Hello,

We are a young company that equips mine clearance teams. We need a radio-controlled tracked demining robot with an arm and a gripper. The first units have to be with two teams this season, and after that we expect about five a year.

The robot must pick up an object of 1.5 kg and up to 120 mm across. The object lies on the ground, at least 0.8 m ahead of anything of the robot that touches the ground. The robot must then set it down to either side without driving. The operator keeps it in sight.

It travels in a small van and is handled by the team. Ready for transport it may be 1.45 m long and 0.75 m high, and weigh 90 kg. It has to pass a 1 m gate. On level ground we want 0.25 m/s. It also meets 15 degree banks, and stones and kerbs of 60 mm, which it will drop off as well as climb.

Our chargers are for 12 V. One charge should give 0.7 hours at an average of 200 W. The work is dusty, on damp grass, in up to 40 °C; we stop when it rains.

Our handset uses 868 MHz LoRa. There must be a stop button on the machine. When it is pressed, or when radio or power is lost, everything must stop: the arm must not sink and the gripper must not let go.

A small metalworking shop will build it. It has one welder, and cannot wait for steel moulds or dies made for this job. The teams repair it in the field with hand tools.

Regards

# The design

**1. The loads behind the brief**

I size for the 90 kg limit, 883 N.
- Bank: 883 × (sin 15° + 0.1 × cos 15°) = 314 N of drive, with a tenth for rolling.
- Kerb drop: I take 5 g. With the arm folded I estimate the centre of mass 38 mm behind the front axle, so each front wheel carries 883 × 240/278 / 2 = 381 N, or 1.9 kN in the drop.
- Arm: with estimated masses of 3.5, 3 and 2.5 kg for lower arm, forearm and hand, plus 1.5 kg of load, full reach puts about 66 N m on the shoulder and 100 N m on the turntable.

**2. Not falling onto the object**

At full reach the centre of mass comes to about 49 mm ahead of the front axle, by estimate, so the robot needs a prop.
- A counterweight 0.5 m behind the axle, to bring it back to 38 mm behind, would have to be 90 × 0.087 / 0.462 = 17 kg, and does nothing at a kerb.
- A fixed track ahead of the axle is either flat, and no help at a kerb, or raised, and no prop.

So each front wheel carries a track on a flipper that swings about the front axle, with 309 mm to its idler. Flat, it touches the ground 301 mm ahead of the axle; raised, it leaves a short robot. Two pneumatic wheels stand 278 mm behind. That short wheelbase helps skid steering: scrub takes about 0.7 × 883 × 0.139 = 86 N m, and the wheels give 160.

**3. Seven worm drives on one chain ratio**

One motor a side, chained to both wheels, would give 218 N at rated torque; the bank needs 314. So each wheel has its own 12 V worm gearmotor and an 18:45 chain: 6 × 2.5 × 0.95 = 14 N m a wheel, 436 N in all. Idle speed is 22 rpm, 0.29 m/s. The worms lock themselves, so no brakes are needed.

Flippers and turntable use a slower motor: 50 N m rated, 85 peak. Lifting the nose takes 883 × 0.24 / 0.587 = 361 N at the idlers, 56 N m a flipper: within the peak, above the rating. A stone can also strike a flipper, so its pinion is a slip clutch. A disc spring of 3.2 kN on two linings of 23 mm mean radius slips at about 3,200 × 2 × 0.023 × 0.3 = 44 N m.

The 45-tooth sprockets hang too low for a 60 mm stone: wheels and flippers need 12:30, the same ratio, which leaves 127 − 61 − 5 = 61 mm, to be measured with the tyres under load. That raises the chains' pull by half, to be cleared with the gearmotors' makers, and the flippers' clutches, wider than these pinions, must sit beside them.

**4. A front axle held from one side**

An outboard bearing would stand in the track's way, so the 20 mm shaft is overhung. Its wheel is 99 mm outside a 21304 spherical roller bearing, with an NKIA 5903 another 38 mm inboard. The drop loads them with 1.9 × 137/38 = 6.9 kN and 1.9 × 99/38 = 5.0 kN. A drop on one wheel doubles that, to 13.7 kN of 26 and 9.9 kN of 14; a 6304 ball bearing of the same size takes only 7.8. At the outer bearing the shaft then sees 3,800 × 99 / 785 = 480 MPa. Normalised C45 bears roughly 300, so the shaft is 42CrMo4, quenched and tempered, which bears about 750. The roller bearing has no seals of its own, so a felt ring in the drive hub covers it. The bearings sit in a cartridge, in a steel boss bored after welding.

**5. A track from stock chain**

Each track is two half-inch roller chains with 45 cleats of hardened C45 channel. The tyre's 27 mm crown runs between the chains and drives the cleats by friction. A spring of about 306 N acts on a rocker with levers of 52 and 20 mm, which keeps the idler pressed out with 800 N. An eccentric idler axle takes up wear.

**6. An arm that folds back over the chassis**

An arm that kept its full reach in transport would make the robot about 2 m long. This one folds in a Z: 500 mm from shoulder to elbow, 571 to the wrist.

The slow gearmotor on its chain is rated at 50 N m, too little for the shoulder's 66. Self-locking linear actuators do it:

| Joint | Worst load | Lever | Force | Rated |
|---|---|---|---|---|
| Shoulder, full reach | 66 N m | 50 mm | 1,310 N | 1,500 N |
| Shoulder folded, elbow open | 30 N m | 35 mm | 860 N | 1,500 N |
| Elbow open, forearm level | 39 N m | 61 mm | 640 N | 1,500 N |
| Wrist pitch | 10 N m | 27 mm | 370 N | 750 N |

The rails are perforated channel of galvanised sheet, bolted through solid end blocks. The turntable's two 6007 bearings are 38 mm apart and take 100 / 0.038 = 2.6 kN each. On a 15° bank slewing needs 100 × sin 15° = 26 N m, of 50.

**7. A light hand that holds without power**

An electric actuator of the wrist's size weighs 750 g, an air cylinder with its piston 240 g. The extra half kilogram would bring the shoulder to about 1,410 N. So a cylinder of 32 mm bore closes two jointed fingers: 691 mm² × 0.6 MPa = 415 N. I estimate 30 N a finger on thin objects and 80 on thicker ones. With rubber at 0.5, even 30 N holds twice the 15 N load. The valve latches and check valves trap the air. The price is a bottle to refill.

**8. One stop for everything**

Two 12 V 9 Ah batteries hold 216 Wh, and at this rate give about two thirds of it, 144; the brief's duty takes 140. The stop button drops the contactor and the air's dump valve; on loss of radio the controller must do it. Its firmware, still to be written, must let the arm unfold or slew only while switches see both flippers flat, and a flipper rise only while the arm is folded and ahead. The control box's lid stands 7 mm off its tray, so that heat gets out.

Leads and air tube rise through the turntable's 25 mm spindle bore, then follow the rails with slack at each joint. Each motor has its own plug.

**9. Five a year without tooling**

- Frame: S235 plate and tube, laser-cut or sawn, and welded. Slots and round holes cost nothing extra, so the chassis motors slide to tension their chains.
- Flipper plates and beam: laser-cut 5052, which bends and welds.
- Wheel and flipper hubs, blocks and clevises: turned or milled 6061.
- Control box: ABS, vacuum-formed over a simple raised tool, hence its draft and round corners.
- Circuit boards: six driver cards of one kind and a controller, made to our own design.
- Bought: gearmotors, actuators, bearings, chains, wheels, air parts, other electrics.

**Putting it together**

1. Weld the frame, bore the axle bosses, paint.
2. Build the axle cartridges on the bench, pressing each bearing ring by its own face, and pack them with grease.
3. Set the clutches; fit the front motors, then the drive hubs with their chains.
4. On each side fit the inner flipper plate with its chain, the front wheel, the track, the rocker and the outer plate; then the rear motors, wheels and chains.
5. Fit turntable, supply and beam.
6. Pin on lower arm, forearm and wrist, and bolt the gripper to the roll shaft.
7. Lay the cables, try the stop circuit with the wheels lifted, and home every axis.

**Repair in the field**

- Chains open at a joining link; each cleat has two screws.
- A gearmotor comes off with three screws and a plug, once its chain and pinion are off; in front, the track may have to come off first.
- Arm joints part at headed pins with lock nuts.
- The box's lid lifts off over the stop button.

**Against the brief**

| Target | Verdict |
|---|---|
| 1.5 kg at full reach | Met by calculation; the shoulder has 13% in hand, on estimated masses |
| 0.8 m ahead of ground contact | Met: fingertips reach the floor 1.32 m ahead of the axle, flat flippers end at 0.36 |
| 120 mm object | It fits between the open tips, 155 mm apart; the pads then lean outward, so the hold on wide or round objects is to be tested |
| Set down either side | Met: 90° each way |
| 1.45 × 1.0 × 0.75 m | Met: 1.28 × 0.892 × 0.671 |
| 90 kg | Met by estimate: 70 to 80, so weigh the first. Handling is open: the only lifting eyes sit behind the centre of mass, so the front needs some too |
| 0.25 m/s | Not shown: about 0.27 under load leaves 8%, on an assumed rolling drag; time it on a low battery, and fit faster gearmotors if it falls short |
| 15° bank | Met for torque; grip to be tested. Downhill, the flippers must be flat: missed with them raised, as it would tip |
| 60 mm stones and kerbs | Clearance on firm ground: met under the chassis, with 67 mm, but missed just inside the wheels, where the chains hang 31 mm above the ground; climbing to be tested; drops that land on one front wheel: met by calculation, for its bearings and shaft at 5 g, but that shock is assumed and must be measured, as the inner bearing bears only 7; missed for drops on one flipper that lies against its stop |
| 12 V, 0.7 h at 200 W | 12 V met; the time is to be tested, with 144 Wh for 140; nothing is left for ageing, so room must be found for larger batteries |
| 40 °C, dust, damp | To be tested, the driver cards first, once varnished |
| Radio, stop and holding | Stop button and loss of power: met in the circuit; to be tested. Radio and its loss: open until the firmware is written, with a watchdog that drops both coils |
| Five a year, no steel tooling | Met; ask the shop whether its one welder can also TIG-weld the aluminium flippers and beam |
| Repair with hand tools | Met, except for pressed bearings and bushes; carry the pieces that hold them as spares, ready pressed, the axle cartridge first |
| First units this season | Open: nothing waits for tooling, but the firmware does not exist yet, and the changes named last come first |

**What stays open**

- With flippers up, 38 mm behind the axle is little. On a 15° descent it suffices only for a centre of mass below 142 mm. Arm and batteries sit well above that, so it would tip: the stop plates must keep the flippers low ahead, to catch the nose; how low is to be tried on a ramp and a kerb. Against these stops the clutches cannot give, so plates and posts must grow to bear a kerb drop on one flipper.
- The flipper and arm interlock depends on firmware still to be written. A fault there could tip the robot, so the switches, with one more each for the folded shoulder and elbow, must also block the motors concerned by wire, each alone: the right flipper shares its driver card with the gripper's valve. The moves back to flat and folded must stay free, or a slipped clutch would strand the robot with its arm out.
- The open box will not stand rain, and lets in dust and damp: its boards must be varnished, which isn't in the model yet. Chains and bushes run unsealed, and the front axles' outer bearings have only felt and grease against dirt: a dusty trial must set how often they are cleaned and greased.
- Mud may make the tyre slip in the track; if it does, the track needs a stronger spring or the crown needs teeth.
- M8 screws of 30 and 35 mm are easily confused; bag them separately.

**Not yet safe on kerbs and banks**

The model that follows has none of these three changes: sprockets, flipper stops, wired interlock. All hold up its release.

design.py (build123d, millimetres) builds the pieces and their assembly, and ends with product, the parts list, where each made piece names the folder of its shop programs. Its other words: bodies: what moves as one, the first standing still; joins: how the copies of a body hold; joints: a tree, each at 0 in the pose drawn; stops: copies that meet at the end of a range; loops: pins that close a linkage; couples: gears, screws, belts and cables; rolls: how it runs on the floor; springs: their two ends; cables: drawn only; order: each copy with the way it comes from, and how far; show: about six seconds of the product at work; along: threaded on before the wire is fixed; yearly: how many are made in a year; spec: the ratings, loads, sizes and flows of such a product; drives: what moves each axis; tools: tool points with their payload. Part 1 of 6:

FILE: design.py
"""Tracked demining robot: two flipper tracks, two rear wheels, a turntable, a folding arm and a pneumatic gripper."""

import math
from collections import defaultdict
from contextlib import contextmanager
from functools import cache

from build123d import *

# x runs rearward from the front axle. LEFT is the robot's left side, -y. Lengths along an axle count from the centre plane.
LEFT, RIGHT = -1, 1
SIDES = (LEFT, RIGHT)
CLEAR = {3: 3.4, 4: 4.5, 5: 5.5, 6: 6.6, 8: 9, 10: 11, 20: 20.5}  # ISO 273 clearance holes
PITCH = {3: 0.5, 4: 0.7, 5: 0.8, 6: 1, 8: 1.25, 10: 1.5, 16: 2, 20: 2.5, 30: 1.5, 35: 1.5}
BEARINGS = {21304: (20, 52, 15, 30.3), 6204: (20, 47, 14, 28.6), 6004: (20, 42, 12, 27), 6007: (35, 62, 14, 43.8), 5903: (17, 30, 18, 22), 6902: (15, 28, 7, 19.2)}  # bore, outside, width, inner ring
SEAT = {number: sizes[1] - (0.02 if sizes[1] > 30 else 0.01) for number, sizes in BEARINGS.items()}  # N7, and K7 for the thin rings
TIGHT, SLIP = 0.01, -0.02  # a shaft in a bearing or hub: m5 where it is pressed, g6 where it slides on
RUNNING = 0.04  # a pin's play in its reamed hole
COUNTERSINK = 2.24  # ISO 10642: the head, in diameters
LEAD_IN = 0.5  # the chamfer at the mouth of a bore that a pin, bush or sleeve enters
WASHERS = {6: (6.4, 12, 1.6), 8: (8.4, 16, 1.6), 10: (10.5, 20, 2)}  # ISO 7089: bore, outside, thickness

# Front frame
NOSE_X, BACK_X, TOP_Z, BOTTOM_Z = -185, 200, 302, 100
CHIN_Z, CHIN_X = 146, -75
OUTER, PLATE = 273, 3
INNER = OUTER - PLATE
TUBE, TUBE_WALL, VENT = 25, 1.5, 4
POST_WIDTH, POST_FOOT_Z = 60, 95
BOSS, BOSS_START, BOSS_STOCK = 52, INNER - TUBE - 9, 0.4  # the steel seat of an axle cartridge, and what is left a side to bore after welding
WELD_CHAMFER = 1.2
TUBE_SLEEVE, ACCESS_HOLE = {6: 10, 8: 12}, 13  # so that no screw crushes a tube
CROSS_BEAM_Z, CROSS_BEAM_HIGH = 165, 40
DECK_T, DECK_HALF, DECK_R = 4, 55, 5
DECK_Z = CROSS_BEAM_Z + CROSS_BEAM_HIGH + DECK_T
FLIPPER_STOP, FLIPPER_STOP_R, FLIPPER_STOP_START, FLIPPER_STOP_END = 16, 111, INNER - TUBE - 3, 335  # a post above each front axle, which ends 5 inboard of the cleats
SLEW_STOP, SLEW_STOP_T = (24, 32), 5
EARTH_STUD = (-121, 289.5)
SHELF_T, SHELF_EDGE = 5, (-46, -92)
SHELF_BOLTS = [(-172.5, -114), (-172.5, -228), (-59, -257.5)]

# Roller chain ISO 606 081, and its sprockets
LINK, ROLLER, LINK_HIGH, LINK_INSIDE, LINK_PLATE, CHAIN_PIN = 12.7, 7.75, 9.9, 3.3, 1, 10.2
PINION_TEETH, WHEEL_TEETH, SPROCKET_T = 18, 45, 3
SPROCKET_BORE, SPROCKET_PCD, SPROCKET_FLANGE = 56, 72, 86
SPROCKET_WINDOWS, SPROCKET_WINDOW, SPROCKET_WINDOW_PCD = 6, 38, 128
FRONT_LINKS, REAR_LINKS, SLEW_LINKS, TRACK_LINKS = 56, 64, 66, 90
WHEEL_CHAIN, FLIPPER_CHAIN, SLEW_CHAIN_Z = 299, 318, 287
CHAIN_BEARING = {"flipper": 145, "front wheel": 35, "rear wheel": 24, "slew": 223}  # from each large sprocket to its motor

# Worm gearmotors, from the mounting face; angles count from the can. The slow kind has a planetary stage behind its worm
MOTOR_KIND = {"flipper": "slow", "front wheel": "wheel", "rear wheel": "wheel", "slew": "slow"}
MOTOR_FEET = {
    "slow": {LEFT: [(54, 128), (54, 204), (60, -29)], RIGHT: [(54, 128), (54, 204), (67, 54)]},
    "wheel": {side: [(54, side * 156), (54, side * 232), (67, side * 54)] for side in SIDES},
}
MOTOR_FOOT, MOTOR_FOOT_HIGH, MOTOR_HEAD, MOTOR_CAN = 22, 12, 84, 58
PLANETARY = 62
WORM_OFFSET, WORM_DEPTH, CAN_START, CAN_END = 28, 46, 54, 135
MOTOR_SHOULDER, MOTOR_SEAT = 6, 20
MOTOR_SHAFTS = {"wheel": (12, 4, 7.8, 8, 20), "slow": (16, 5, 10.3, 10, 24)}  # shaft, DIN 6885 key, its keyway's top, thread, the hub's pocket for the nut
MOTOR_JOURNAL = {"wheel": 18, "slow": 20}
MOTOR_HOLE, MOTOR_SLIDE, LEFT_FLIPPER_SLIDE = 32, (-4, 4), (-2, 12)  # more than the half pitch that takes one link out of a chain
CAN_WAY = {"flipper": {LEFT: 284, RIGHT: 306}, "front wheel": dict.fromkeys(SIDES, 260), "rear wheel": dict.fromkeys(SIDES, 251), "slew": {LEFT: 68}}
PINION_NECK, PINION_FLANGE, PINION_FLANGE_T, PINION_BOSS = 28, 52, 12, 40

# Slip clutch of each flipper's pinion: 3.2 kN on two linings slips at 45 N m, between the motor's 36 and the 80 that its gear holds
CLUTCH_THREAD, CLUTCH_SEAT, CLUTCH_FACE, CLUTCH_FLANGE_T, LINING_T = 30, 36, 56, 6, 2
CLUTCH_PLATE, CLUTCH_PLATE_T, CLUTCH_PIN, CLUTCH_PIN_LONG, CLUTCH_PIN_OUT = 64, 8, 4, 8, 2.5
CLUTCH_KEYWAY = (CLUTCH_PIN, CLUTCH_SEAT / 2 + CLUTCH_PIN_OUT + 0.5)
CLUTCH_NUT, DISC_SPRING, DISC_SPRING_FREE, DISC_SPRING_FITTED = (45, 7), (63, 31, 1.8), 4.15, 3.2  # DIN 981 KM 6; DIN 2093 C 63

# Front axle
SHAFT, SHAFT_TAIL, SHAFT_COLLAR, SHAFT_COLLAR_T, SHAFT_THREAD, SHAFT_END = 20, 17, 28, 5, 16, 446
CARTRIDGE, CARTRIDGE_BELL, CARTRIDGE_END, CAP, CAP_T, CAP_PCD = 46, 60, 291, 52, 7, 38
SHAFT_WASHER, SHAFT_WASHER_T, CAP_RECESS = 21.5, 4, (24, 5)
CARTRIDGE_FLANGE, CARTRIDGE_FLANGE_T, CARTRIDGE_BOLTS = 104, 5, (80, 42)
CARTRIDGE_START = BOSS_START + 0.4  # short of the boss's face, so that its cap clamps the boss
DRIVE_HUB_START, DRIVE_HUB_RIM, SLEEVE = 293, 5, 32
HUB_SEAL = (60, 46, 3)  # felt, squeezed between the drive hub and the cartridge's end
KEY, KEY_LONG, KEY_DEPTH, KEYWAY_TOP = 6, 28, 3.5, 12.8  # DIN 6885 A
KEYS_AT = (313, 376)

# Flipper and track; the flipper's own y runs from the axle to the idler
FLIPPER_LEAN, TRACK_Y, TRACK_R, IDLER_TEETH = 7.2, 382.5, 117, 22
CLEAT_LONG, CLEAT_WIDE, CLEAT_HIGH, CLEAT_WALL, CHAIN_GAUGE = 85, 18, 5, 2, 40
CROWN_WIDE = 27  # 1.4 clear of the chains' pins on each side
CLEAT_NUT = (10, 1, 4.65)  # a flange nut that spans both outer plates of its link: flange, its thickness, height
HORN_T, HORN_R, HORN_ROOT, HORN_TIP, HORN_HUB = 5, 118, 40, 12, 90  # the stop plate whose two horns meet the frame's post
HORN_Y = FLIPPER_STOP_END - HORN_T
FLIPPER_T, FLIPPER_GAP, FLIPPER_HALF = 5, 69, 51
FLIPPER_IN, FLIPPER_OUT = TRACK_Y - FLIPPER_GAP / 2, TRACK_Y + FLIPPER_GAP / 2
FLIPPER_OUTLINE = [(-FLIPPER_HALF, -42, 3), (-34, -55, 3), (34, -55, 3), (FLIPPER_HALF, -42, 3), (FLIPPER_HALF, 250, 3), (27, 268, 10), (8, 268, 10), (-FLIPPER_HALF, 222, 6)]
RIB, RIB_FROM, RIB_TO = 8, 52, 246
HUB_DISC, HUB_DISC_T, HUB_SCREWS = 130, 18, (58, 84)
HUB_CAP, HUB_CAP_PCD, HUB_CAP_SCREWS = 70, 58, 5
TIE_POST_AT, TIE_POST, TIE_POST_THREAD = (-14, 168), 30, 20
ROCKER_PIVOT, ROCKER_PIN, ROCKER_PLAY = (20, 253), 18, 0.5
ROCKER_TAIL = (-5, 212, 6)  # the rocker's heel meets the spring post at the tight end, its tail 10 degrees to the slack side
SPRING_X, SPRING_D, SPRING_WIRE, SPRING_COILS, SPRING_FREE = -32, 22, 3.2, 9, 72  # 18 N/mm: 790 N at the idler, 610 N at the slack stop
SPRING_POST_FROM, SPRING_POST_TO, SPRING_POST_WIDE, SPRING_FLOOR, SPRING_POST_BOLT = 188, 226, 28, 4, (-39, 212)
SPRING_SEAT_Y, SPRING_SEAT_HIGH, SPRING_SEAT_X, SPRING_SEAT_SCREWS, SPRING_SPIGOT = 252, 10, (-37, -13), (-32, -18), 4
SKID_WIDE, SKID_GAP, SKID_FROM, SKID_FOOT_T, SKID_SCREWS = 20, 1, 164, 8, (170, 181)  # it carries the ground run past the spring post
SKID_FACE = [(144, 11, 4), (167, 0, 30), (230, 0, 30), (252, 8, 3)]  # along the run from the tyre, depth behind the face, corner radius
IDLER_AXLE, IDLER_HUB = 20, 34
ECCENTRIC, IDLER_COLLAR, IDLER_COLLAR_T, TOMMY_HOLE = 4.5, 32, 7, 4  # half a turn of the idler's axle takes up 17 mm of track, the rocker 5 more
RIM_R, RIM_WELL, RIM_WIDE, RIM_T, FRONT_TYRE_WIDE = 79, 70, 40, 3, 47

# Rear frame, from the rear axle
WHEELBASE, REAR_R, REAR_DROOP, REAR_TYRE_Y, REAR_TYRE_WIDE = 278, 130, 5.6, 352, 85
REAR_FRONT, REAR_TOP, REAR_BOTTOM, REAR_END = -70, 169, -36, 244
REAR_OUTLINE = [(REAR_FRONT, REAR_BOTTOM), (130, REAR_BOTTOM, 20), (REAR_END, 60, 20), (REAR_END, 138, 4), (216, REAR_TOP, 4), (REAR_FRONT, REAR_TOP)]
SPARE_HOLE, PLATE_SPARES, EYE_SPARE = 5, [(52, 149), (157, 148)], (-62, 193)
TREAD_BLOCKS, TREAD_DEEP, TYRE_STRETCH = 26, 4, 0.975
REAR_RIM_R, REAR_BEAD_R, REAR_HUB, REAR_HUB_LONG = 64, 54, 48, 80
TYRE_VALVE, TYRE_VALVE_WAY, TYRE_VALVE_FOOT, TYRE_VALVE_IN, TYRE_VALVE_BEND, TYRE_VALVE_OUT, TYRE_VALVE_THREAD, TYRE_VALVE_PITCH = 7.7, 270, (52.4, 15), 15, 8, 13, 7, 0.8  # ISO 4570 8V1
STUB_FLANGE, STUB_FLANGE_T, STUB_PCD, STUB_SPIGOT, STUB_SPIGOT_LONG, STUB_END = 64, 5, 48, 21.6, 15, 421
AXLE_TUBE_WALL, BULKHEAD_T = 1.5, 1.5
WINDOW_R, EDGING, EDGING_FROM = 15, 1.5, 70
BULKHEAD_WINDOWS = [(-155, -15, -72, 112), (-38, -15, 38, 112), (72, -15, 155, 112)]
EYE_AT, EYE_R, EYE_HOLE, EYE_T, EYE_SCREWS = (-99, 236), 20, 20, 5, [(-50, 152), (0, 158)]
SHEET, SHEET_R = 2, 2
TRAY_Z, TRAY_FROM, TRAY_TO, TRAY_RIM, TRAY_SCREWS = 117, -66, 64, 24, [(-55, 131), (54, 131)]
REAR_DECK_FROM, REAR_DECK_TO, REAR_DECK_RIM, DECK_SCREWS = 56, 212, 21, [(115, 157), (176, 157)]  # the isolator on its rear panel stays ahead of the plates' and the box's ends
PANEL_HALF, PANEL_HIGH, PANEL_Z, PANEL_HOLE = 110, 80, 118, 22.5
ISOLATOR_Y, CONTACTOR_Y, FUSES_Y, UNIT_EAR = 68, -68, 222, 7
UNITS = {"Contactor": (36, 40, 45), "Main fuse": (46, 22, 20), "Fuse box": (80, 50, 30)}
BATTERY, BATTERY_X, BATTERY_Y, BATTERY_LID = (75, 135, 139), 2, 82, 12  # size 12N9
FOAM, FOAM_LONG, FOAM_SQUEEZED, FOAM_PITCH = 20, 70, 14, 90
STRAP_WIDE, STRAP_FOOT, CRADLE_RIM = 25, 22, 10
BOTTLE, BOTTLE_LONG, BOTTLE_Z, SADDLE_Y, SADDLE_SCREWS = 60, 200, 46, 55, 92
AIR_UNIT, AIR_UNIT_AT = (60, 34, 40), (-218, 58)

# Control box and boards
BOX_X, BOX, BOX_FLANGE, BOX_WALL = 146, (176, 504), (198, 512), 2
BOX_R, BOX_EDGE = 6.5, 3  # a formed sheet takes no sharp corner
BOX_TRAY_HIGH, BOX_GAP, BOX_LID_HIGH, BOX_DRAFT, LID_SCREWS = 16, 7, 56, 3, (187, 400)
CARD, CARD_HOLES, CARD_T, CARD_X, CARD_PITCH, CARD_LIFT = (110, 62), (102, 54), 1.6, 123, 68, 6
CARD_PLUG_X, CARD_PLUGS_Y, CARD_BUS, CARD_ENCODERS = 48, (-16, 0, 16), (-42, 19), (-50, 7.2)  # keyed plugs: supply and loads at the rear edge, bus and encoders ahead
CARD_AERIAL = (14, -26)  # the controller's U.FL socket
CARD_SWITCHES = [(x, 23.5) for x in (-30, -23, -16)]  # the controller's headers for the switches of left flipper, turntable and right flipper
CARDS_Y = [k * CARD_PITCH for k in (-3, -2, -1, 1, 2, 3)]  # the controller lies between them
CARD_FUSES = [(33, side * 20) for side in SIDES]  # one in the feed of each bridge
BRIDGE_FUSES = [(20, 20), (10, 10), (5, 5), (4, 2), (2, 10), (20, 20)]  # amperes, card by card from the left, to suit each load's leads and plugs
FUSE_HOLDER, MINI_FUSE, FUSE_BLADE, FUSE_BLADE_PITCH = (6.7, 16, 8), (3.8, 10.9, 8.8), (0.8, 2.8, 7.5), 8.1  # ISO 8820-3 mini blade fuse
HOLDER_PINS, HOLDER_PIN, HOLDER_PIN_LONG, HOLDER_HOLE = (3.4, 9.9), 1.5, 2.8, 1.8
GROMMET_X, GROMMET_HOLE, HARNESS_HOLE, GROMMET_WALL = 190, 22, 28, 2
ANTENNA = (20, 80, 0.8)
STOP_AT, STOP_HOLE, STOP_SEAL, STOP_SEAL_SQUEEZED = (196, 170), 42, (50, 32, 5), 3  # the stop's mushroom stands on top of the box, at its right rear corner
STOP_BRACKET_WIDE, STOP_BRACKET_T, STOP_BRACKET_FOOT, STOP_BRACKET_BACK, STOP_BOLTS = 40, 3, -8, 32, [(2, -11), (2, 11)]

# Flat inductive switches, from the middle of the sensing face toward the lead
SWITCH, SWITCH_NOSE, SWITCH_GAP, SWITCH_SEAT, SWITCH_SCREWS = (32, 20, 8), 10, 2, 4.5, [(15, -5.5), (15, 5.5)]
SWITCH_TAB_T, SWITCH_LEAD_R, SWITCH_LEAD_HOLE = 5, 145, 20  # one on each stop post sees a horn when its flipper lies flat
SLEW_SWITCH_X, SLEW_SWITCH_FOOT = 214, 282  # one sees the beam's floor within 10 degrees of straight ahead

# Turntable
SLEW_X, DISC, DISC_Z, DISC_T, DISC_PCD = 41, 136, 305, 19, 112
HOUSING, HOUSING_FLANGE, HOUSING_FLANGE_T, HOUSING_PCD, HOUSING_HIGH, LOWER_SEAT = 78, 108, 12, 92, 70, 32
SPINDLE, SPINDLE_BORE, SPINDLE_PCD, SPINDLE_FOOT, SPINDLE_LEDGE = 35, 25, 42, 2, 60
SPINDLE_NUT, HARNESS_X = (52, 8), SLEW_X + 5  # DIN 981 KM 7; the deck's hole lies clear of the cross beam

# Beam
BEAM_Z = DISC_Z + DISC_T
BEAM_HALF, BEAM_T, BEAM_FLOOR_T, BEAM_NOSE, BEAM_TAIL = 32, 4, 6, -313, 230
BEAM_OUTLINE = [(BEAM_NOSE, 360, 6), (BEAM_NOSE, BEAM_Z, 8), (BEAM_TAIL, BEAM_Z), (236, 396, 20), (254, 412, 10), (254, 434)]
BEAM_BACK = {LEFT: [(236, 440, 10), (212, 418, 10)], RIGHT: [(279, 492, 2), (224, 487, 2), (190, 415.5, 4)]}
VALVE_AT, VALVE, VALVE_SCREWS, COIL_TABS = (-76, 364), (80, 29, 22), [(-11, 6), (5, 9)], (14, 24)
TERMINAL_AT, TERMINAL_TILT, TERMINAL, TERMINAL_SCREWS = (146, 386), 17, (84, 20, 14), 74
TERMINAL_ENTRIES = [-14 + 10 * k for k in range(5)]
TERMINAL_HOLE, FEED_X, BEAM_EXIT = 20, 144, (-165, 350)

# Arm: each link's x runs rearward along its rails, from its pivot
SHOULDER, LOWER_RISE, FORE_RISE, HAND_DIP = (-298, 347), 20.3, 3.9, 46
RAIL_LONG, RAIL_HIGH, RAIL_WIDE, RAIL_T, RAIL_R, ARM_HALF = 517, 33, 19, 1.5, 1.5, 52
RAIL_PITCH, RAIL_SLOT, RAIL_HOLES, RAIL_BOLT_Y = 25.4, (17, 11), (11.5, 9), 42
BLOCK, BLOCK_HALF, CORNER = RAIL_HIGH - 2 * RAIL_T, ARM_HALF - RAIL_T - RAIL_R, 6.5
LOWER_START, LOWER_MID, LOWER_FIRST_HOLE, LOWER_BOLTS = -14, 40, 28, (4, 33, 447, 477)
FORE_START, FORE_MID, FORE_FIRST_HOLE, FORE_BOLTS = -534, 4, 15, (-520, -500, -44, -25)
KNUCKLE_HIGH, KNUCKLE_R, KNUCKLE_WIDE, KNUCKLE_SCREWS = LOWER_MID - BLOCK / 2, 13, 52.4, (-17, 0, 17)
ELBOW = (493, 2 * KNUCKLE_HIGH + BLOCK)
WRIST = (-571, -19)
PIVOT, BUSH, BUSH_LONG, BUSH_FLANGE, BUSH_FLANGE_T = 12, 16, 12, 21, 1.5
BUSH_PRESS, PIVOT_PLAY = 0.05, 0.08  # the press takes up half of the play
FOOT_END, FORK_START, FORK_END, HEAD_START, ROOT_START, NOSE_END, NOSE_FRONT = 44, 53, 97, 435, -52, -490, -554
ROOT_EAR, ROOT_EAR_R, NOSE_HALF, NOSE_GROOVE, NOSE_FLOOR, TONGUE, TONGUE_R = 8, 11, 30, 50, -3, 28.6, 12
ROOT_RELIEF = (8, 32, 6)  # where the actuator's adapter passes at the end of the elbow's range
NOSE_HOLE, NOSE_HOLE_AT = 10, (-545, 10)
RISER_FROM, RISER_TO, RISER_HIGH, RISER_BOLTS, RISER_NOTCH = -317, -257, 18, (-308, -266), (10, 14, 6)
CLEVIS_GAP, CLEVIS_EAR, CLEVIS_BASE, CLEVIS_R, CLEVIS_PIN, CLEVIS_SCREW_Y = 32, 8, 10, 13, 10, 8.5
CLEVIS_WIDE = CLEVIS_GAP + 2 * CLEVIS_EAR
SHOULDER_ANCHOR = (240, 425)
SHOULDER_CRANK, FOOT_LUG_R = (75, 15), 12  # its lever is 35 folded, 76 at most and 50 at full reach
DOWEL, DOWEL_LONG, DOWELS_AT = 4, 40, (6, 8.5)
ELBOW_ANCHOR, ELBOW_CRANK, WRIST_ANCHOR, WRIST_CRANK = (57.5, 103.5), (-80, 36), (-284.5, 83.5), (19, 76)
CLEVIS_SCREWS_X = {"foot": 45, "elbow": -37, "wrist": -282}
# The actuators' switches are set to the arm's ranges; a little past 90 degrees the elbow's gearbox would meet its knuckle. Stops end flippers, slew and roll.
RANGES = {"flipper": (-7, 113), "slew": (-90, 90), "shoulder": (0, 110), "elbow": (0, 90), "wrist": (-9, 56), "roll": (-90, 90), "finger": (0, 30)}

# Linear actuators, from the rear pin; rod ends ISO 12240-4 M10
STROKE, DEAD_LENGTH = {"long": 125, "short": 70}, 105  # a closed actuator is this much longer than its stroke
ACTUATOR_LUG, GEARBOX, ACTUATOR_CAP, ROD_OUT, ROD, ROD_TIP = 10, 22, 13, 11, 20, 8
ACTUATOR_MOTOR, ACTUATOR_MOTOR_LONG, ACTUATOR_MOTOR_AT, SHOULDER_ROLL = 38, 84, 38, 30
ADAPTER, ADAPTER_LONG, ADAPTER_SLIT, STUD, LOCK_NUT = 26, 18, 2, 24, 5
ACTUATOR_PIN = 8  # fitted in the reamed adapter and the actuator's eye
ROD_END, ROD_END_EYE, ROD_END_WIDE, BALL, BALL_WIDE, THREAD_SHOWN = 43, 28, 10.5, 19, 14, 3
ELBOW_SET_OUT = 2  # the elbow's front rod end stands this much further out on its stud, so that the stroke spans the range
EXTENSION, SPACER, SPACER_PRESS, SPACER_FLANGE, SPACER_FLANGE_T, SPACER_PLAY = 15, 13, 0.04, 16, 1, {"clevis": 0.1, "beam": 0.4}

# Wrist, from its pitch pivot
ROLL_Z, WRIST_HALF, WRIST_BOTTOM, WRIST_TOP, WRIST_SHEET = 49, 40, 18, 69, 3
WRIST_BACK, WRIST_BACK_T, WRIST_FRONT, WRIST_FRONT_T = -10, 10, -73, 16
CRANK_SCREWS_Z, WRIST_TOP_SCREWS, WRIST_SIDE_SCREWS = (12, 24), 50, (27, 48)
WRIST_TOP_STEP, WRIST_TOP_EDGE = 6, 5  # the top plate ends short of the front face; its screws stand this far from each wall's back
ROLL_COVER, ROLL_COVER_T, ROLL_COVER_PCD, ROLL_SHAFT, ROLL_PIN_AT = 46, 4, 40, 15, 12
ROLL_SLEEVE, ROLL_SPAN, ROLL_STOP, ROLL_SLOT = 33, 26, 5, 5.5  # the bearings' sleeve and their distance; the set screw that ends the roll, and its slot
ROLL_GEARBOX, ROLL_MOTOR_SHAFT, ROLL_MOTOR_SCREWS = (21.5, 46, 32), 6, [(y, z) for y in (9, -9) for z in (-9, 9)]
CONE_NECK, CONE_SMALL, CONE_LARGE, CONE_FLANGE, CONE_BOSS = 26, 30, 56, 80, 58
CONE_STEPS = (5, 18, 75, 79, 90)

# Gripper, forward from its back plate
GRIPPER_HALF, GRIPPER_LOW, GRIPPER_ROOF, GRIPPER_BACK_T, GRIPPER_TOP, GRIPPER_TOP_T = 70, -22, 25, 4, 48, 3
CHEEK_T, CHEEK_END, CHEEK_TOP_SCREWS, CHEEK_BACK_SCREWS, GUARD_SCREWS = 8, 61, (14, 39), 28, (30, 41)
FORK_T, FORK_HIGH, FORK_BACK, FORK_SCREWS = 12, 35, 40, [(55, -11), (55, 11), (46, 0)]
CYLINDER, CYLINDER_LONG, CYLINDER_SCREWS, CYLINDER_STROKE, PISTON_ROD, PISTON_END = 44, 49.5, 34, 25, 12, 85.5
CROSSHEAD_PINS, CROSSHEAD_T, GRIP_LINK_T, GRIP_PIN, GRIP_BOSS = (84, 13), 20, 2.5, 5, 5.5
GRIP_LINK_WIDE, GRIP_LINK_BOW = 8, (97, 3.5)  # bowed, to pass the second knuckle's pin
FINGER_ROOT, FINGER_SPLAY, FINGER_T = (70, GRIPPER_HALF - CHEEK_T - FORK_T / 2), 28, 20
FINGER_PIVOT, FINGER_LINK_PIN = (-14, 48), (90, 11)  # a finger's own x runs along its pads
FINGER_JOINTS, FINGER_TIP, FINGER_HINGE, FINGER_BACK, FINGER_TAPER = (40, 75), 128, 12, 55, 0.35  # each knuckle's pin lies FINGER_HINGE under the back
FINGER_FOLD = dict(zip(FINGER_JOINTS, (5, 15)))  # on work of 24 mm or more both knuckles reach their stops before the tips can meet
FINGER_HEEL, FINGER_WINDOWS, FINGER_SCREWS = (CHEEK_END + 2, 64), [(26, (13, 23)), (15, (57, 13))], ((3, 11), (121,))
LAP_EAR, LAP_POCKET, LAP_PLAY, PAD_T, PAD_RIM, PAD_SPANS = 5.5, 7.5, 0.05, 3, 2, [(10.5, 34), (46, 69.5), (80.5, FINGER_TIP)]
FINGER_POSTS, POST_GROOVE, POST_HOOK, POST_THREAD = 26, 2, 5.2, 4.5  # the grooves hold each spring clear of its folded knuckle
FINGER_SPRING, FINGER_SPRING_WIRE, FINGER_SPRING_COILS, FINGER_SPRING_FREE = 5, 0.7, 19, 23  # 1.4 N/mm: 7 N straight, 13 N folded
FINGER_SPRING_FITTED = FINGER_POSTS + POST_GROOVE  # inside its hooks, which go round the far sides of the posts


# Geometry


def polar(r, angle, at=(0, 0)):
    return (at[0] + r * math.cos(math.radians(angle)), at[1] + r * math.sin(math.radians(angle)))


def circle_of(count, pcd, start=0, at=(0, 0)):
    return [polar(pcd / 2, start + 360 * k / count, at) for k in range(count)]


def grid_of(size, at=(0, 0)):
    return [(at[0] + a * size[0] / 2, at[1] + b * size[1] / 2) for a in (-1, 1) for b in (-1, 1)]


def bearing_of(a, b):
    return math.degrees(math.atan2(b[1] - a[1], b[0] - a[0]))


def turned(point, angle, at=(0, 0)):
    return polar(math.hypot(*point), bearing_of((0, 0), point) + angle, at)


def pitch_radius(teeth):
    return LINK / 2 / math.sin(math.pi / teeth)


def chain_runs(large, small, centres):
    """Half a chain in links: round the large wheel, along the straight, round the small wheel; and the straight's lean."""
    lean = math.asin((large - small) / centres)
    step = lambda r: 2 * math.asin(LINK / 2 / r)
    return (math.pi / 2 + lean) / step(large), centres * math.cos(lean) / LINK, (math.pi / 2 - lean) / step(small), math.degrees(lean)


def chain_centres(large, small, links):
    centres = links * LINK / 3
    for _ in range(30):
        centres += (links / 2 - sum(chain_runs(large, small, centres)[:3])) * LINK
    return centres


def chain_pins(large, small, links, phase=0):
    """The pins of a chain round a large wheel at the origin and a small one on +x."""
    centres = chain_centres(large, small, links)
    first, straight, last, lean = chain_runs(large, small, centres)
    pins = []
    for k in range(links):
        run = (k + phase) % links
        run, side = (run, 1) if run <= links / 2 else (links - run, -1)
        if run <= first:
            x, y = polar(large, 180 - (90 + lean) * run / first)
        elif run <= first + straight:
            x, y = polar((run - first) * LINK, -lean, polar(large, 90 - lean))
        else:
            x, y = polar(small, (90 - lean) * (links / 2 - run) / last, (centres, 0))
        pins.append((x, side * y))
    return pins


WHEEL_R, PINION_R, IDLER_R = pitch_radius(WHEEL_TEETH), pitch_radius(PINION_TEETH), pitch_radius(IDLER_TEETH)
CHAIN_LINKS = {"flipper": FRONT_LINKS, "front wheel": FRONT_LINKS, "rear wheel": REAR_LINKS, "slew": SLEW_LINKS}
CENTRES = {drive: chain_centres(WHEEL_R, PINION_R, links) for drive, links in CHAIN_LINKS.items()}
FLIPPER_LONG = chain_centres(TRACK_R, IDLER_R, TRACK_LINKS)
TRACK_PHASE = FLIPPER_LEAN / math.degrees(2 * math.asin(LINK / 2 / TRACK_R)) - 0.5  # one cleat lies flat on the floor
TYRE_R, ROLLER_R = (math.sqrt(r**2 - LINK**2 / 4) + LINK_HIGH / 2 for r in (TRACK_R, IDLER_R))
AXLE_Z = TYRE_R + CLEAT_HIGH
FLIPPER_FLAT = round(90 - FLIPPER_LEAN + chain_runs(TRACK_R, IDLER_R, FLIPPER_LONG)[3], 1)  # the track lies on the ground, and props the robot at full reach
FLAT_SWITCH_WAY = 90 - RANGES["flipper"][1] + FLIPPER_FLAT - math.degrees((FLIPPER_STOP + HORN_TIP) / 2 / FLIPPER_STOP_R)
DRIVEN_AT = {"flipper": (0, AXLE_Z), "front wheel": (0, AXLE_Z), "rear wheel": (0, 0), "slew": (SLEW_X, 0)}
MOTOR_AT = {drive: polar(CENTRES[drive], CHAIN_BEARING[drive], at) for drive, at in DRIVEN_AT.items()}
ELBOW_AT = turned(ELBOW, LOWER_RISE, SHOULDER)
WRIST_AT = turned(WRIST, FORE_RISE, ELBOW_AT)
ACTUATOR_PINS = {
    "shoulder": (SHOULDER_ANCHOR, turned(SHOULDER_CRANK, LOWER_RISE, SHOULDER)),
    "elbow": (turned(ELBOW_CRANK, FORE_RISE, ELBOW_AT), turned(ELBOW_ANCHOR, LOWER_RISE, SHOULDER)),
    "wrist": (turned(WRIST_ANCHOR, FORE_RISE, ELBOW_AT), turned(WRIST_CRANK, HAND_DIP, WRIST_AT)),
}
RETRACTED = {size: stroke + DEAD_LENGTH for size, stroke in STROKE.items()}
ACTUATOR_TUBE = {size: closed - ACTUATOR_LUG - GEARBOX - ACTUATOR_CAP - ROD_OUT for size, closed in RETRACTED.items()}
FITTING = ADAPTER_LONG + LOCK_NUT + THREAD_SHOWN + ROD_END
EXTENSION_LONG = round(math.dist(*ACTUATOR_PINS["shoulder"]) - 2 * FITTING - RETRACTED["long"] - LOCK_NUT - THREAD_SHOWN - 0.5)
FINGER_ORIGIN = turned((-FINGER_PIVOT[0], -FINGER_PIVOT[1]), FINGER_SPLAY, FINGER_ROOT)
LINK_PIN_AT = turned(FINGER_LINK_PIN, FINGER_SPLAY, FINGER_ORIGIN)
GRIP_LINK = math.dist(CROSSHEAD_PINS, LINK_PIN_AT)


def motor_feet(drive, side):
    """Where a gearmotor's three screws pass through its plate."""
    return [polar(r, CAN_WAY[drive][side] - side * angle, MOTOR_AT[drive]) for r, angle in MOTOR_FEET[MOTOR_KIND[drive]][side]]


def finger_back(x):
    return FINGER_BACK - FINGER_TAPER * x


def knuckle_pin(joint):
    return (joint, finger_back(joint) - FINGER_HINGE)


def finger_posts(joint):
    """The two spring posts on a finger's back, either side of a knuckle."""
    slope = math.atan(FINGER_TAPER)
    return [polar(FINGER_HINGE * math.sin(slope) + way * FINGER_POSTS / 2, -math.degrees(slope), (joint, finger_back(joint))) for way in (-1, 1)]


# Sketches and features

UP, DOWN = (Align.CENTER, Align.CENTER, Align.MIN), (Align.CENTER, Align.CENTER, Align.MAX)
FROM_CORNER = (Align.MIN, Align.MIN, Align.MIN)


def around(circles, on=Plane.XY):
    """The outline drawn tight round circles (x, y, r), anticlockwise; no r is a sharp corner, a negative r a hollow one."""
    circles = [(*c, 0)[:3] for c in circles]
    lines = []
    for a, b in zip(circles, circles[1:] + circles[:1]):
        out = bearing_of(a, b) - math.degrees(math.acos((a[2] - b[2]) / math.dist(a[:2], b[:2])))
        lines.append((polar(a[2], out, a), polar(b[2], out, b), out))
    edges = []
    for (x, y, r), before, after in zip(circles, lines[-1:] + lines, lines):
        if r:
            sweep = (after[2] - before[2]) % 360 - 360 * (r < 0)
            edges.append(Edge.make_three_point_arc(before[1], polar(r, before[2] + sweep / 2, (x, y)), after[0]))
        edges.append(Edge.make_line(after[0], after[1]))
    return on * Face(Wire(edges))


def outline(points, on=Plane.XY):
    """A polygon, anticlockwise; a third number rounds that corner."""
    circles = []
    for a, b, c in zip(points[-1:] + points, points, points[1:] + points[:1]):
        turn = (bearing_of(b, c) - bearing_of(a, b) + 180) % 360 - 180
        r = math.copysign((*b, 0)[2], turn)
        circles.append((*polar(r / math.cos(math.radians(turn / 2)), bearing_of(a, b) + 90 + turn / 2, b), r))
    return around(circles, on)


def oblong(x0, y0, x1, y1, r=0, on=Plane.XY):
    return outline([(x0, y0, r), (x1, y0, r), (x1, y1, r), (x0, y1, r)], on)


def section(points, edge=0):
    """A half section (radius, z) to revolve, anticlockwise, its square outer corners chamfered."""
    corners = []
    for a, b, c in zip(points[-1:] + points, points, points[1:] + points[:1]):
        square = abs((bearing_of(b, c) - bearing_of(a, b)) % 360 - 90) < 1
        size = min((*b, edge)[2], math.dist(a[:2], b[:2]) / 2.5, math.dist(b[:2], c[:2]) / 2.5) if square and b[0] else 0
        corners += [polar(size, bearing_of(b, a), b), polar(size, bearing_of(b, c), b)] if size else [b[:2]]
    return Face(Wire.make_polygon([(r, 0, z) for r, z in corners]))


def steps(outside, inside=(), start=0, edge=0.5):
    """The half section of a stepped round piece: outside and inside list (diameter, z where it ends)."""
    def wall(rows):
        return [(d / 2, z) for (d, end), begin in zip(rows, [start] + [row[1] for row in rows]) for z in (begin, end)]

    return section(wall(outside) + wall(inside or [(0, outside[-1][1])])[::-1], edge)


def threaded(d, start, end):
    """The steps of a thread that runs from a relief at a shoulder to the piece's end."""
    return [(d - 1.5 * PITCH[d], start + 2 * PITCH[d]), (d, end)]


def folded(points, t, r, on=Plane.XY):
    """The section of a bent sheet: points are the corners of one face, and the metal lies to their left."""
    ways = [bearing_of(a, b) for a, b in zip(points, points[1:])]
    face, back = [points[0]], [polar(t, ways[0] + 90, points[0])]
    for point, before, after in zip(points[1:], ways, ways[1:]):
        turn = (after - before + 180) % 360 - 180
        face.append((*point, r + t * (turn > 0)))
        back.append((*polar(t / math.cos(math.radians(turn / 2)), before + 90 + turn / 2, point), r + t * (turn < 0)))
    return outline(face + [points[-1], polar(t, ways[-1] + 90, points[-1])] + back[::-1], on)


def face_at(axis, at, way=1):
    """The plane across an axis that looks along it, or against it; it keeps the other two coordinates in their order."""
    return lambda u, v: Plane({"x": (at, u, v), "y": (u, at, v), "z": (u, v, at)}[axis], z_dir=tuple(way * (a == axis) for a in "xyz"))


def holes(d, spots, depth, face):
    """Plain holes into a face."""
    with Locations(*[face(*spot) for spot in spots]):
        Cylinder(d / 2, depth, align=DOWN, mode=Mode.SUBTRACT)


def drilled(d, spots, depth, face):
    """Blind holes with the drill's point."""
    chisel = 0.1
    tip = -depth - 0.6 * (d / 2 - chisel)
    drill = Solid.revolve(section([(0, tip), (chisel, tip), (d / 2, -depth), (d / 2, 0), (0, 0)]), 360, Axis.Z)
    with Locations(*[face(*spot) for spot in spots]):
        add(drill, mode=Mode.SUBTRACT)


def through(d, spots, axis="z"):
    holes(d, spots, 2000, face_at(axis, 1000))


def tapped(d, spots, depth, face):
    """Blind metric threads, drilled two pitches deeper."""
    core, floor = (d - PITCH[d]) / 2, -depth - 2 * PITCH[d]
    tap = Solid.revolve(section([(0, floor - 0.6 * core), (core, floor), (core, -depth), (d / 2, -depth), (d / 2, 0), (0, 0)]), 360, Axis.Z)
    with Locations(*[face(*spot) for spot in spots]):
        add(tap, mode=Mode.SUBTRACT)


def both_faces(axis, low, high):
    return [face_at(axis, low, -1), face_at(axis, high)]


def lead_ins(d, spots, faces):
    """Chamfers the mouths of bores."""
    with Locations(*[face(*spot) for face in faces for spot in spots]):
        Cone(d / 2 - LEAD_IN, d / 2 + LEAD_IN, 2 * LEAD_IN, align=DOWN, mode=Mode.SUBTRACT)


def centre_hole(d, z):
    """DIN 332, 60 degrees, for the tailstock."""
    revolve(section([(0, z - d / 2 / math.tan(math.radians(30))), (d / 2, z), (0, z)]), Axis.Z, mode=Mode.SUBTRACT)


def slot(at, angle, travel, width):
    return around([(*polar(way * travel / 2, angle, at), width / 2) for way in (-1, 1)])

def slide(at, angle, span, width):
    """A slot that reaches from one distance to another along a way from a point."""
    return around([(*polar(reach, angle, at), width / 2) for reach in span])


def slab(x0, y0, z0, x1, y1, z1, mode=Mode.ADD):
    with Locations((x0, y0, z0)):
        Box(x1 - x0, y1 - y0, z1 - z0, align=FROM_CORNER, mode=mode)


def rod(d, start, end, mode=Mode.ADD):
    way = Vector(end) - Vector(start)
    with Locations(Plane(start, z_dir=way)):
        Cylinder(d / 2, way.length, align=UP, mode=mode)


def hexagon(flats, z=0):
    return outline(circle_of(6, flats / math.cos(math.pi / 6)), Plane.XY.offset(z))


# Front frame


def motor_slots(drive, side):
    """The slots in which a gearmotor slides to tension its chain."""
    way, span = CHAIN_BEARING[drive], LEFT_FLIPPER_SLIDE if (drive, side) == ("flipper", LEFT) else MOTOR_SLIDE
    return [slide(MOTOR_AT[drive], way, span, MOTOR_HOLE)] + [slide(foot, way, span, CLEAR[6]) for foot in motor_feet(drive, side)]


def rear_edge(z):
    """The point of the rear plates' front edge at a height: the side plates are butt-welded to it."""
    x0, z0 = turned((REAR_FRONT, 0), -REAR_DROOP, (WHEELBASE, REAR_R))
    return (x0 + (z - z0) * math.tan(math.radians(REAR_DROOP)), z)


FLIPPER_STOP_AT = (0, AXLE_Z + FLIPPER_STOP_R)
FLAT_SWITCH_AT, SWITCH_LEAD_AT = (polar(r, FLAT_SWITCH_WAY, (0, AXLE_Z)) for r in (FLIPPER_STOP_R, SWITCH_LEAD_R))
FLAT_SWITCH_Y, SLEW_SWITCH_Z = (target - SWITCH_GAP - SWITCH[2] for target in (HORN_Y, BEAM_Z))


def make_side_plate(side):
    lobe = CARTRIDGE_FLANGE / 2
    with BuildPart() as part:
        extrude(outline([(NOSE_X, CHIN_Z, 3), (CHIN_X, BOTTOM_Z, 10), (-lobe, POST_FOOT_Z, 10), (lobe, POST_FOOT_Z, 10), (-CHIN_X, BOTTOM_Z, 10), rear_edge(BOTTOM_Z), rear_edge(TOP_Z), (NOSE_X, TOP_Z)]), PLATE)
        extrude(motor_slots("flipper", side) + motor_slots("front wheel", side), PLATE, mode=Mode.SUBTRACT)
        through(BOSS + 0.2, [(0, AXLE_Z)])
        through(FLIPPER_STOP + 0.2, [FLIPPER_STOP_AT])
        through(CLEAR[6], grid_of(CARTRIDGE_BOLTS, (0, AXLE_Z)))
        through(CLEAR[8], [EARTH_STUD])
        through(SWITCH_LEAD_HOLE, [SWITCH_LEAD_AT])
    return part.part


def box_tube(wide, high, long):
    """Rectangular tube along z, from z = 0."""
    ring = oblong(-wide / 2, -high / 2, wide / 2, high / 2, 2 * TUBE_WALL)
    return ring - oblong(TUBE_WALL - wide / 2, TUBE_WALL - high / 2, wide / 2 - TUBE_WALL, high / 2 - TUBE_WALL, TUBE_WALL), long


def make_front_bar():
    with BuildPart() as part:
        extrude(*box_tube(TUBE, TUBE, 2 * INNER))
        through(TUBE_SLEEVE[6] + 0.2, [(0, INNER - y) for _, y in SHELF_BOLTS[:2]], "y")
    return part.part


def make_cross_tube():
    with BuildPart() as part:
        extrude(*box_tube(TUBE, TUBE, 2 * INNER))
        through(VENT, [(0, INNER)], "y")
    return part.part


def make_top_rail():
    with BuildPart() as part:
        extrude(*box_tube(TUBE, TUBE, BACK_X - NOSE_X - 2 * TUBE))
        through(TUBE_SLEEVE[6] + 0.2, [(0, SHELF_BOLTS[2][0] - NOSE_X - TUBE)], "y")
        through(TUBE_SLEEVE[8] + 0.2, [(0, EARTH_STUD[0] - NOSE_X - TUBE)], "x")
    return part.part


def make_tube_sleeve(screw):
    """It keeps a bolt from crushing the frame's tube. Both ends are welded and dressed flush."""
    with BuildPart() as part:
        revolve(steps([(TUBE_SLEEVE[screw], TUBE)], [(TUBE_SLEEVE[screw] - 2 * TUBE_WALL, TUBE)], edge=0), Axis.Z)
    return part.part


def make_post():
    with BuildPart() as part:
        extrude(*box_tube(POST_WIDTH, TUBE, TOP_Z - TUBE - POST_FOOT_Z))
        through(BOSS + 0.2, [(0, AXLE_Z - POST_FOOT_Z)], "y")
        through(FLIPPER_STOP + 0.2, [(0, FLIPPER_STOP_AT[1] - POST_FOOT_Z)], "y")
    return part.part


HOUSING_BOLTS = circle_of(4, HOUSING_PCD, 45, (SLEW_X, 0))


def make_cross_beam():
    with BuildPart() as part:
        extrude(*box_tube(POST_WIDTH, CROSS_BEAM_HIGH, 2 * (INNER - TUBE)))
        spots = [(x, INNER - TUBE - y) for x, y in HOUSING_BOLTS if x < SLEW_X]
        through(CLEAR[6], spots, "y")
        holes(ACCESS_HOLE, spots, TUBE_WALL, face_at("y", -CROSS_BEAM_HIGH / 2, -1))
    return part.part


def make_turntable_deck():
    with BuildPart() as part:
        extrude(folded([(-POST_WIDTH / 2 + 5, 0), (BACK_X - TUBE, 0), (BACK_X - TUBE, TOP_Z - DECK_Z - 3)], DECK_T, DECK_R, Plane.XZ), DECK_HALF, both=True)
        through(CLEAR[6], HOUSING_BOLTS)
        through(HARNESS_HOLE, [(HARNESS_X, 0)])
    return part.part


def make_axle_boss(bore=CARTRIDGE):
    """The weld fills the chamfer at its outer end, and is dressed flush under the cartridge's flange."""
    with BuildPart() as part:
        mouth = LEAD_IN + (CARTRIDGE - bore) / 2
        revolve(section([(bore / 2, BOSS_START, mouth), (BOSS / 2, BOSS_START), (BOSS / 2, OUTER, WELD_CHAMFER), (bore / 2, OUTER, mouth)], LEAD_IN), Axis.Z)
    return part.part


def make_flipper_stop():
    with BuildPart() as part:
        revolve(steps([(FLIPPER_STOP, FLIPPER_STOP_END)], start=FLIPPER_STOP_START, edge=0), Axis.Z)
    return part.part


def make_switch_tab():
    """Its notch is welded to the stop post; its x points away from the axle, and it stays outside the flipper's chain."""
    x, y = polar(FLIPPER_STOP_R, 90 - FLAT_SWITCH_WAY, (-FLIPPER_STOP_R, 0))
    end, half, land = SWITCH[0] - SWITCH_NOSE, SWITCH[1] / 2, FLIPPER_STOP / 2 + 4
    with BuildPart() as part:
        extrude(outline([(0, -half, 2), (end, -half, 2), (end, half, 4), (x + land, y), (x, y), (x, y - land)]), SWITCH_TAB_T)
        through(FLIPPER_STOP, [(x, y)])
        through(3, SWITCH_SCREWS)
    return part.part


def make_switch_bracket():
    under = SLEW_SWITCH_Z - PLATE
    with BuildPart() as part:
        extrude(folded([(BACK_X + PLATE, SLEW_SWITCH_FOOT), (BACK_X + PLATE, under), (SLEW_SWITCH_X + SWITCH[1] / 2, under)], PLATE, PLATE, Plane.XZ.offset(SWITCH_NOSE)), SWITCH[0], dir=(0, 1, 0))
        through(3, [(SLEW_SWITCH_X - y, x) for x, y in SWITCH_SCREWS])
    return part.part


def make_slew_stop():
    long, high = SLEW_STOP
    with BuildPart() as part:
        extrude(outline([(0, 0), (long, 0), (long / 2, high, 3), (0, high, 1)]), SLEW_STOP_T)
    return part.part


def make_motor_shelf():
    x, y = SHELF_EDGE
    with BuildPart() as part:
        extrude(outline([(NOSE_X + 1, 3 - INNER, 3), (x, 3 - INNER, 3), (x, y, 20), (NOSE_X + 1, y, 3)]), SHELF_T)
        extrude([slide(spot, CHAIN_BEARING["slew"], MOTOR_SLIDE, CLEAR[6]) for spot in SHELF_BOLTS], SHELF_T, mode=Mode.SUBTRACT)
        through(MOTOR_HOLE, [MOTOR_AT["slew"]])
        with Locations(*[(*foot, SHELF_T) for foot in motor_feet("slew", LEFT)]):
            CounterSinkHole(CLEAR[6] / 2, 6 * COUNTERSINK / 2, SHELF_T, 90)
    return part.part


# Rear frame


def make_rear_plate():
    with BuildPart() as part:
        extrude(outline(REAR_OUTLINE), PLATE)
        extrude(motor_slots("rear wheel", LEFT), PLATE, mode=Mode.SUBTRACT)
        through(TUBE - 2 * AXLE_TUBE_WALL, [(0, 0)])
        through(CLEAR[6], circle_of(3, STUB_PCD) + EYE_SCREWS + TRAY_SCREWS + DECK_SCREWS)
        through(SPARE_HOLE, PLATE_SPARES)
    return part.part


SADDLE_SPOTS = grid_of((2 * SADDLE_Y, SADDLE_SCREWS), (0, BOTTLE_Z))
AIR_UNIT_SPOTS = [(AIR_UNIT_AT[0], AIR_UNIT_AT[1] + way * (AIR_UNIT[0] / 2 + UNIT_EAR)) for way in (-1, 1)]


def make_bulkhead():
    with BuildPart() as part:
        extrude(oblong(-INNER, REAR_BOTTOM, INNER, REAR_TOP), BULKHEAD_T)
        extrude([oblong(*window, WINDOW_R) for window in BULKHEAD_WINDOWS], BULKHEAD_T, mode=Mode.SUBTRACT)
        through(CLEAR[5], SADDLE_SPOTS + AIR_UNIT_SPOTS)
    return part.part


def make_axle_tube():
    with BuildPart() as part:
        revolve(steps([(TUBE, 2 * INNER)], [(TUBE - 2 * AXLE_TUBE_WALL, 2 * INNER)], edge=0), Axis.Z)
    return part.part


def make_lifting_eye():
    low, front = EYE_SCREWS[0][1] - 7, REAR_FRONT + 9
    with BuildPart() as part:
        extrude(around([(front, low + 1, 2), (8, low + 1, 2), (8, REAR_TOP - 3, 2), (-12, REAR_TOP + 7, -8), (*EYE_AT, EYE_R), (-79, REAR_TOP + 6, 3), (front - 5, REAR_TOP, -3)]), EYE_T)
        through(EYE_HOLE, [EYE_AT])
        through(CLEAR[6], EYE_SCREWS)
        through(SPARE_HOLE, [EYE_SPARE])
    return part.part


BATTERY_Z, CRADLE_Z = TRAY_Z + SHEET + FOAM_SQUEEZED, TRAY_Z + SHEET + TUBE
STRAP_HALF = BATTERY_Y + BATTERY[1] / 2 + SHEET + 1
STRAP_SCREWS = [(BATTERY_X, side * (STRAP_HALF + STRAP_FOOT / 2 + 2)) for side in SIDES]
FUSES = {"Fuse box": -FUSES_Y, "Main fuse": FUSES_Y}


def unit_screws(name):
    return [(way * (UNITS[name][0] / 2 + UNIT_EAR), 0) for way in (-1, 1)]


def make_battery_tray():
    corner = SHEET + SHEET_R + 1
    with BuildPart() as part:
        extrude(folded([(-INNER, TRAY_RIM), (-INNER, 0), (INNER, 0), (INNER, TRAY_RIM)], SHEET, SHEET_R, Plane.YZ.offset(TRAY_FROM + corner)), TRAY_TO - TRAY_FROM - 2 * corner)
        extrude(folded([(TRAY_FROM, TRAY_RIM), (TRAY_FROM, 0), (TRAY_TO, 0), (TRAY_TO, TRAY_RIM)], SHEET, SHEET_R, Plane.XZ), INNER - 16, both=True)
        through(CLEAR[6], [(x, z - TRAY_Z) for x, z in TRAY_SCREWS], "y")
        through(CLEAR[6], STRAP_SCREWS)
        through(CLEAR[5], [(x, y) for name, y in FUSES.items() for x, _ in unit_screws(name)])
    return part.part


def make_battery_cradle():
    x, y = BATTERY[0] / 2 + 0.3, BATTERY[1] / 2 + 0.3
    with BuildPart() as part:
        extrude(oblong(-x - CRADLE_RIM, -STRAP_HALF - STRAP_FOOT, x + CRADLE_RIM, STRAP_HALF + STRAP_FOOT, 6), SHEET)
        extrude([oblong(-x, side * BATTERY_Y - y, x, side * BATTERY_Y + y, 2) for side in SIDES], SHEET, mode=Mode.SUBTRACT)
        through(CLEAR[6], [(0, y) for _, y in STRAP_SCREWS])
    return part.part


def make_battery_strap():
    end, top = STRAP_HALF + STRAP_FOOT, BATTERY_Z + BATTERY[2] - CRADLE_Z - SHEET
    with BuildPart() as part:
        extrude(folded([(-end, 0), (SHEET - STRAP_HALF, 0), (SHEET - STRAP_HALF, top), (STRAP_HALF - SHEET, top), (STRAP_HALF - SHEET, 0), (end, 0)], SHEET, SHEET_R, Plane.YZ), STRAP_WIDE / 2, both=True)
        through(CLEAR[6], [(0, y) for _, y in STRAP_SCREWS])
    return part.part


CARD_SCREWS = [spot for y in CARDS_Y + [0] for spot in grid_of(CARD_HOLES, (CARD_X, y))]
GROMMETS = [(GROMMET_X, y) for y in CARDS_Y + [0]]
CONTACTOR_SPOTS = [(CONTACTOR_Y + y, PANEL_Z) for y, _ in unit_screws("Contactor")]
STOP_SPOTS = [(STOP_AT[0] + x, STOP_AT[1] + y) for x, y in STOP_BOLTS]


def make_rear_deck():
    """Its top face is z = 0; the side rims and the switch panel hang from it."""
    flat_end = REAR_DECK_TO - SHEET - SHEET_R
    with BuildPart() as part:
        extrude(oblong(REAR_DECK_FROM, 16 - INNER, flat_end, INNER - 16), -SHEET)
        extrude(folded([(INNER, -REAR_DECK_RIM), (INNER, 0), (-INNER, 0), (-INNER, -REAR_DECK_RIM)], SHEET, SHEET_R, Plane.YZ.offset(REAR_DECK_FROM)), flat_end - 14 - REAR_DECK_FROM)
        extrude(folded([(REAR_DECK_TO, -PANEL_HIGH), (REAR_DECK_TO, 0), (flat_end - 5, 0)], SHEET, SHEET_R, Plane.XZ), PANEL_HALF, both=True)
        through(CLEAR[6], [(x, z - REAR_TOP) for x, z in DECK_SCREWS], "y")
        through(CLEAR[3], CARD_SCREWS)
        through(GROMMET_HOLE, GROMMETS)
        through(CLEAR[5], STOP_SPOTS)
        through(PANEL_HOLE, [(ISOLATOR_Y, PANEL_Z - REAR_TOP)], "x")
        through(CLEAR[5], [(y, z - REAR_TOP) for y, z in CONTACTOR_SPOTS], "x")
    return part.part


# Chain drives


def sprocket_outline(teeth):
    """ISO 606 teeth, with a roller's seat on +x."""
    r, step, seat = pitch_radius(teeth), 360 / teeth, ROLLER / 2 + 0.15
    flank, rise = LINK - seat, 0.3 * LINK
    here, there = (r, 0), polar(r, step)
    chord = bearing_of(here, there)
    swing = math.degrees(math.asin(rise / flank))
    root = polar(seat, chord, here)
    side = [root, polar(flank, chord + 180 + swing / 2, there), polar(flank, chord + 180 + swing, there)]
    mirrored = lambda p: (p[0], -p[1])
    edges = []
    for k in range(teeth):
        up, down = [turned(p, k * step) for p in side], [turned(mirrored(p), (k + 1) * step) for p in side[::-1]]
        edges += [Edge.make_three_point_arc(turned(mirrored(root), k * step), polar(r - seat, k * step), up[0]), Edge.make_three_point_arc(*up), Edge.make_line(up[2], down[0]), Edge.make_three_point_arc(*down)]
    return Face(Wire(edges))


SPROCKET_SCREWS = circle_of(4, SPROCKET_PCD, 45)


def make_large_sprocket():
    with BuildPart() as part:
        extrude(sprocket_outline(WHEEL_TEETH), SPROCKET_T)
        through(SPROCKET_BORE + 0.2, [(0, 0)])
        through(CLEAR[6], SPROCKET_SCREWS)
        through(SPROCKET_WINDOW, circle_of(SPROCKET_WINDOWS, SPROCKET_WINDOW_PCD))
    return part.part


def make_small_sprocket(seat=PINION_NECK):
    with BuildPart() as part:
        extrude(sprocket_outline(PINION_TEETH), SPROCKET_T)
        through(seat + 0.2, [(0, 0)])
    return part.part


PINION_PLANE = {"flipper": FLIPPER_CHAIN - INNER, "front wheel": WHEEL_CHAIN - INNER, "rear wheel": WHEEL_CHAIN - INNER, "slew": SLEW_CHAIN_Z - (TOP_Z - TUBE - SHELF_T)}


def keyway(width, top):
    slab(0, -width / 2, -500, top, width / 2, 500, Mode.SUBTRACT)


def make_pinion_hub(drive):
    """z counts from the gearmotor's mounting face."""
    shaft, key, keyway_top, _, pocket = MOTOR_SHAFTS[MOTOR_KIND[drive]]
    seat = PINION_PLANE[drive] + SPROCKET_T / 2
    end = seat + PINION_FLANGE_T
    with BuildPart() as part:
        revolve(steps([(PINION_NECK, seat), (PINION_FLANGE, end - 4), (PINION_BOSS, end)], [(shaft, MOTOR_SHOULDER + MOTOR_SEAT), (pocket, end)], MOTOR_SHOULDER), Axis.Z)
        keyway(key, keyway_top)
    return part.part


CLUTCH_SPROCKET_Z = PINION_PLANE["flipper"] - SPROCKET_T / 2
LININGS_Z = (CLUTCH_SPROCKET_Z - LINING_T, CLUTCH_SPROCKET_Z + SPROCKET_T)
CLUTCH_PLATE_Z = LININGS_Z[0] - CLUTCH_PLATE_T
CLUTCH_PIN_Z, CLUTCH_NUT_Z = CLUTCH_PLATE_Z + CLUTCH_PLATE_T - CLUTCH_PIN / 2 - 0.5, CLUTCH_PLATE_Z - DISC_SPRING_FITTED


def make_clutch_hub():
    """z counts from the gearmotor's mounting face. Its flange is one face of the clutch; the rest lies behind the sprocket."""
    shaft, key, keyway_top, _, pocket = MOTOR_SHAFTS["slow"]
    pitch, shoulder, face, end = PITCH[CLUTCH_THREAD], CLUTCH_PLATE_Z + 1, LININGS_Z[1] + LINING_T, LININGS_Z[1] + PINION_FLANGE_T
    neck = [(PINION_NECK, CLUTCH_NUT_Z - CLUTCH_NUT[1] - pitch), (CLUTCH_THREAD, shoulder - 2 * pitch), (CLUTCH_THREAD - 1.5 * pitch, shoulder)]
    with BuildPart() as part:
        revolve(steps(neck + [(CLUTCH_SEAT, face), (CLUTCH_FACE, face + CLUTCH_FLANGE_T), (PINION_BOSS, end)], [(shaft, MOTOR_SHOULDER + MOTOR_SEAT), (pocket, end)], MOTOR_SHOULDER), Axis.Z)
        keyway(key, keyway_top)
        holes(CLUTCH_PIN, [(0, CLUTCH_PIN_Z)], CLUTCH_SEAT / 2, face_at("x", CLUTCH_SEAT / 2))
    return part.part


def make_pressure_plate():
    with BuildPart() as part:
        revolve(steps([(CLUTCH_PLATE, CLUTCH_PLATE_T / 2), (CLUTCH_FACE, CLUTCH_PLATE_T)], [(CLUTCH_SEAT + 0.1, CLUTCH_PLATE_T)]), Axis.Z)
        keyway(*CLUTCH_KEYWAY)
    return part.part


def make_disc_spring():
    outside, bore, thick = DISC_SPRING
    with BuildPart() as part:
        revolve(section([(bore / 2, 0), (outside / 2, DISC_SPRING_FITTED - thick), (outside / 2, DISC_SPRING_FITTED), (bore / 2, thick)]), Axis.Z)
    return part.part


def link_plate(a, b, waist):
    r, way, middle = LINK_HIGH / 2, bearing_of(a, b), ((a[0] + b[0]) / 2, (a[1] + b[1]) / 2)
    if not waist:
        return around([(*a, r), (*b, r)])
    ends = [[polar(r, heading + k, pin) for k in (-125, 0, 125)] for pin, heading in ((b, way), (a, way + 180))]
    flanks = [[ends[k][2], polar(waist / 2, way + 90 - 180 * k, middle), ends[1 - k][0]] for k in (0, 1)]
    return Face(Wire([Edge.make_three_point_arc(*arc) for arc in (ends[0], flanks[0], ends[1], flanks[1])]))
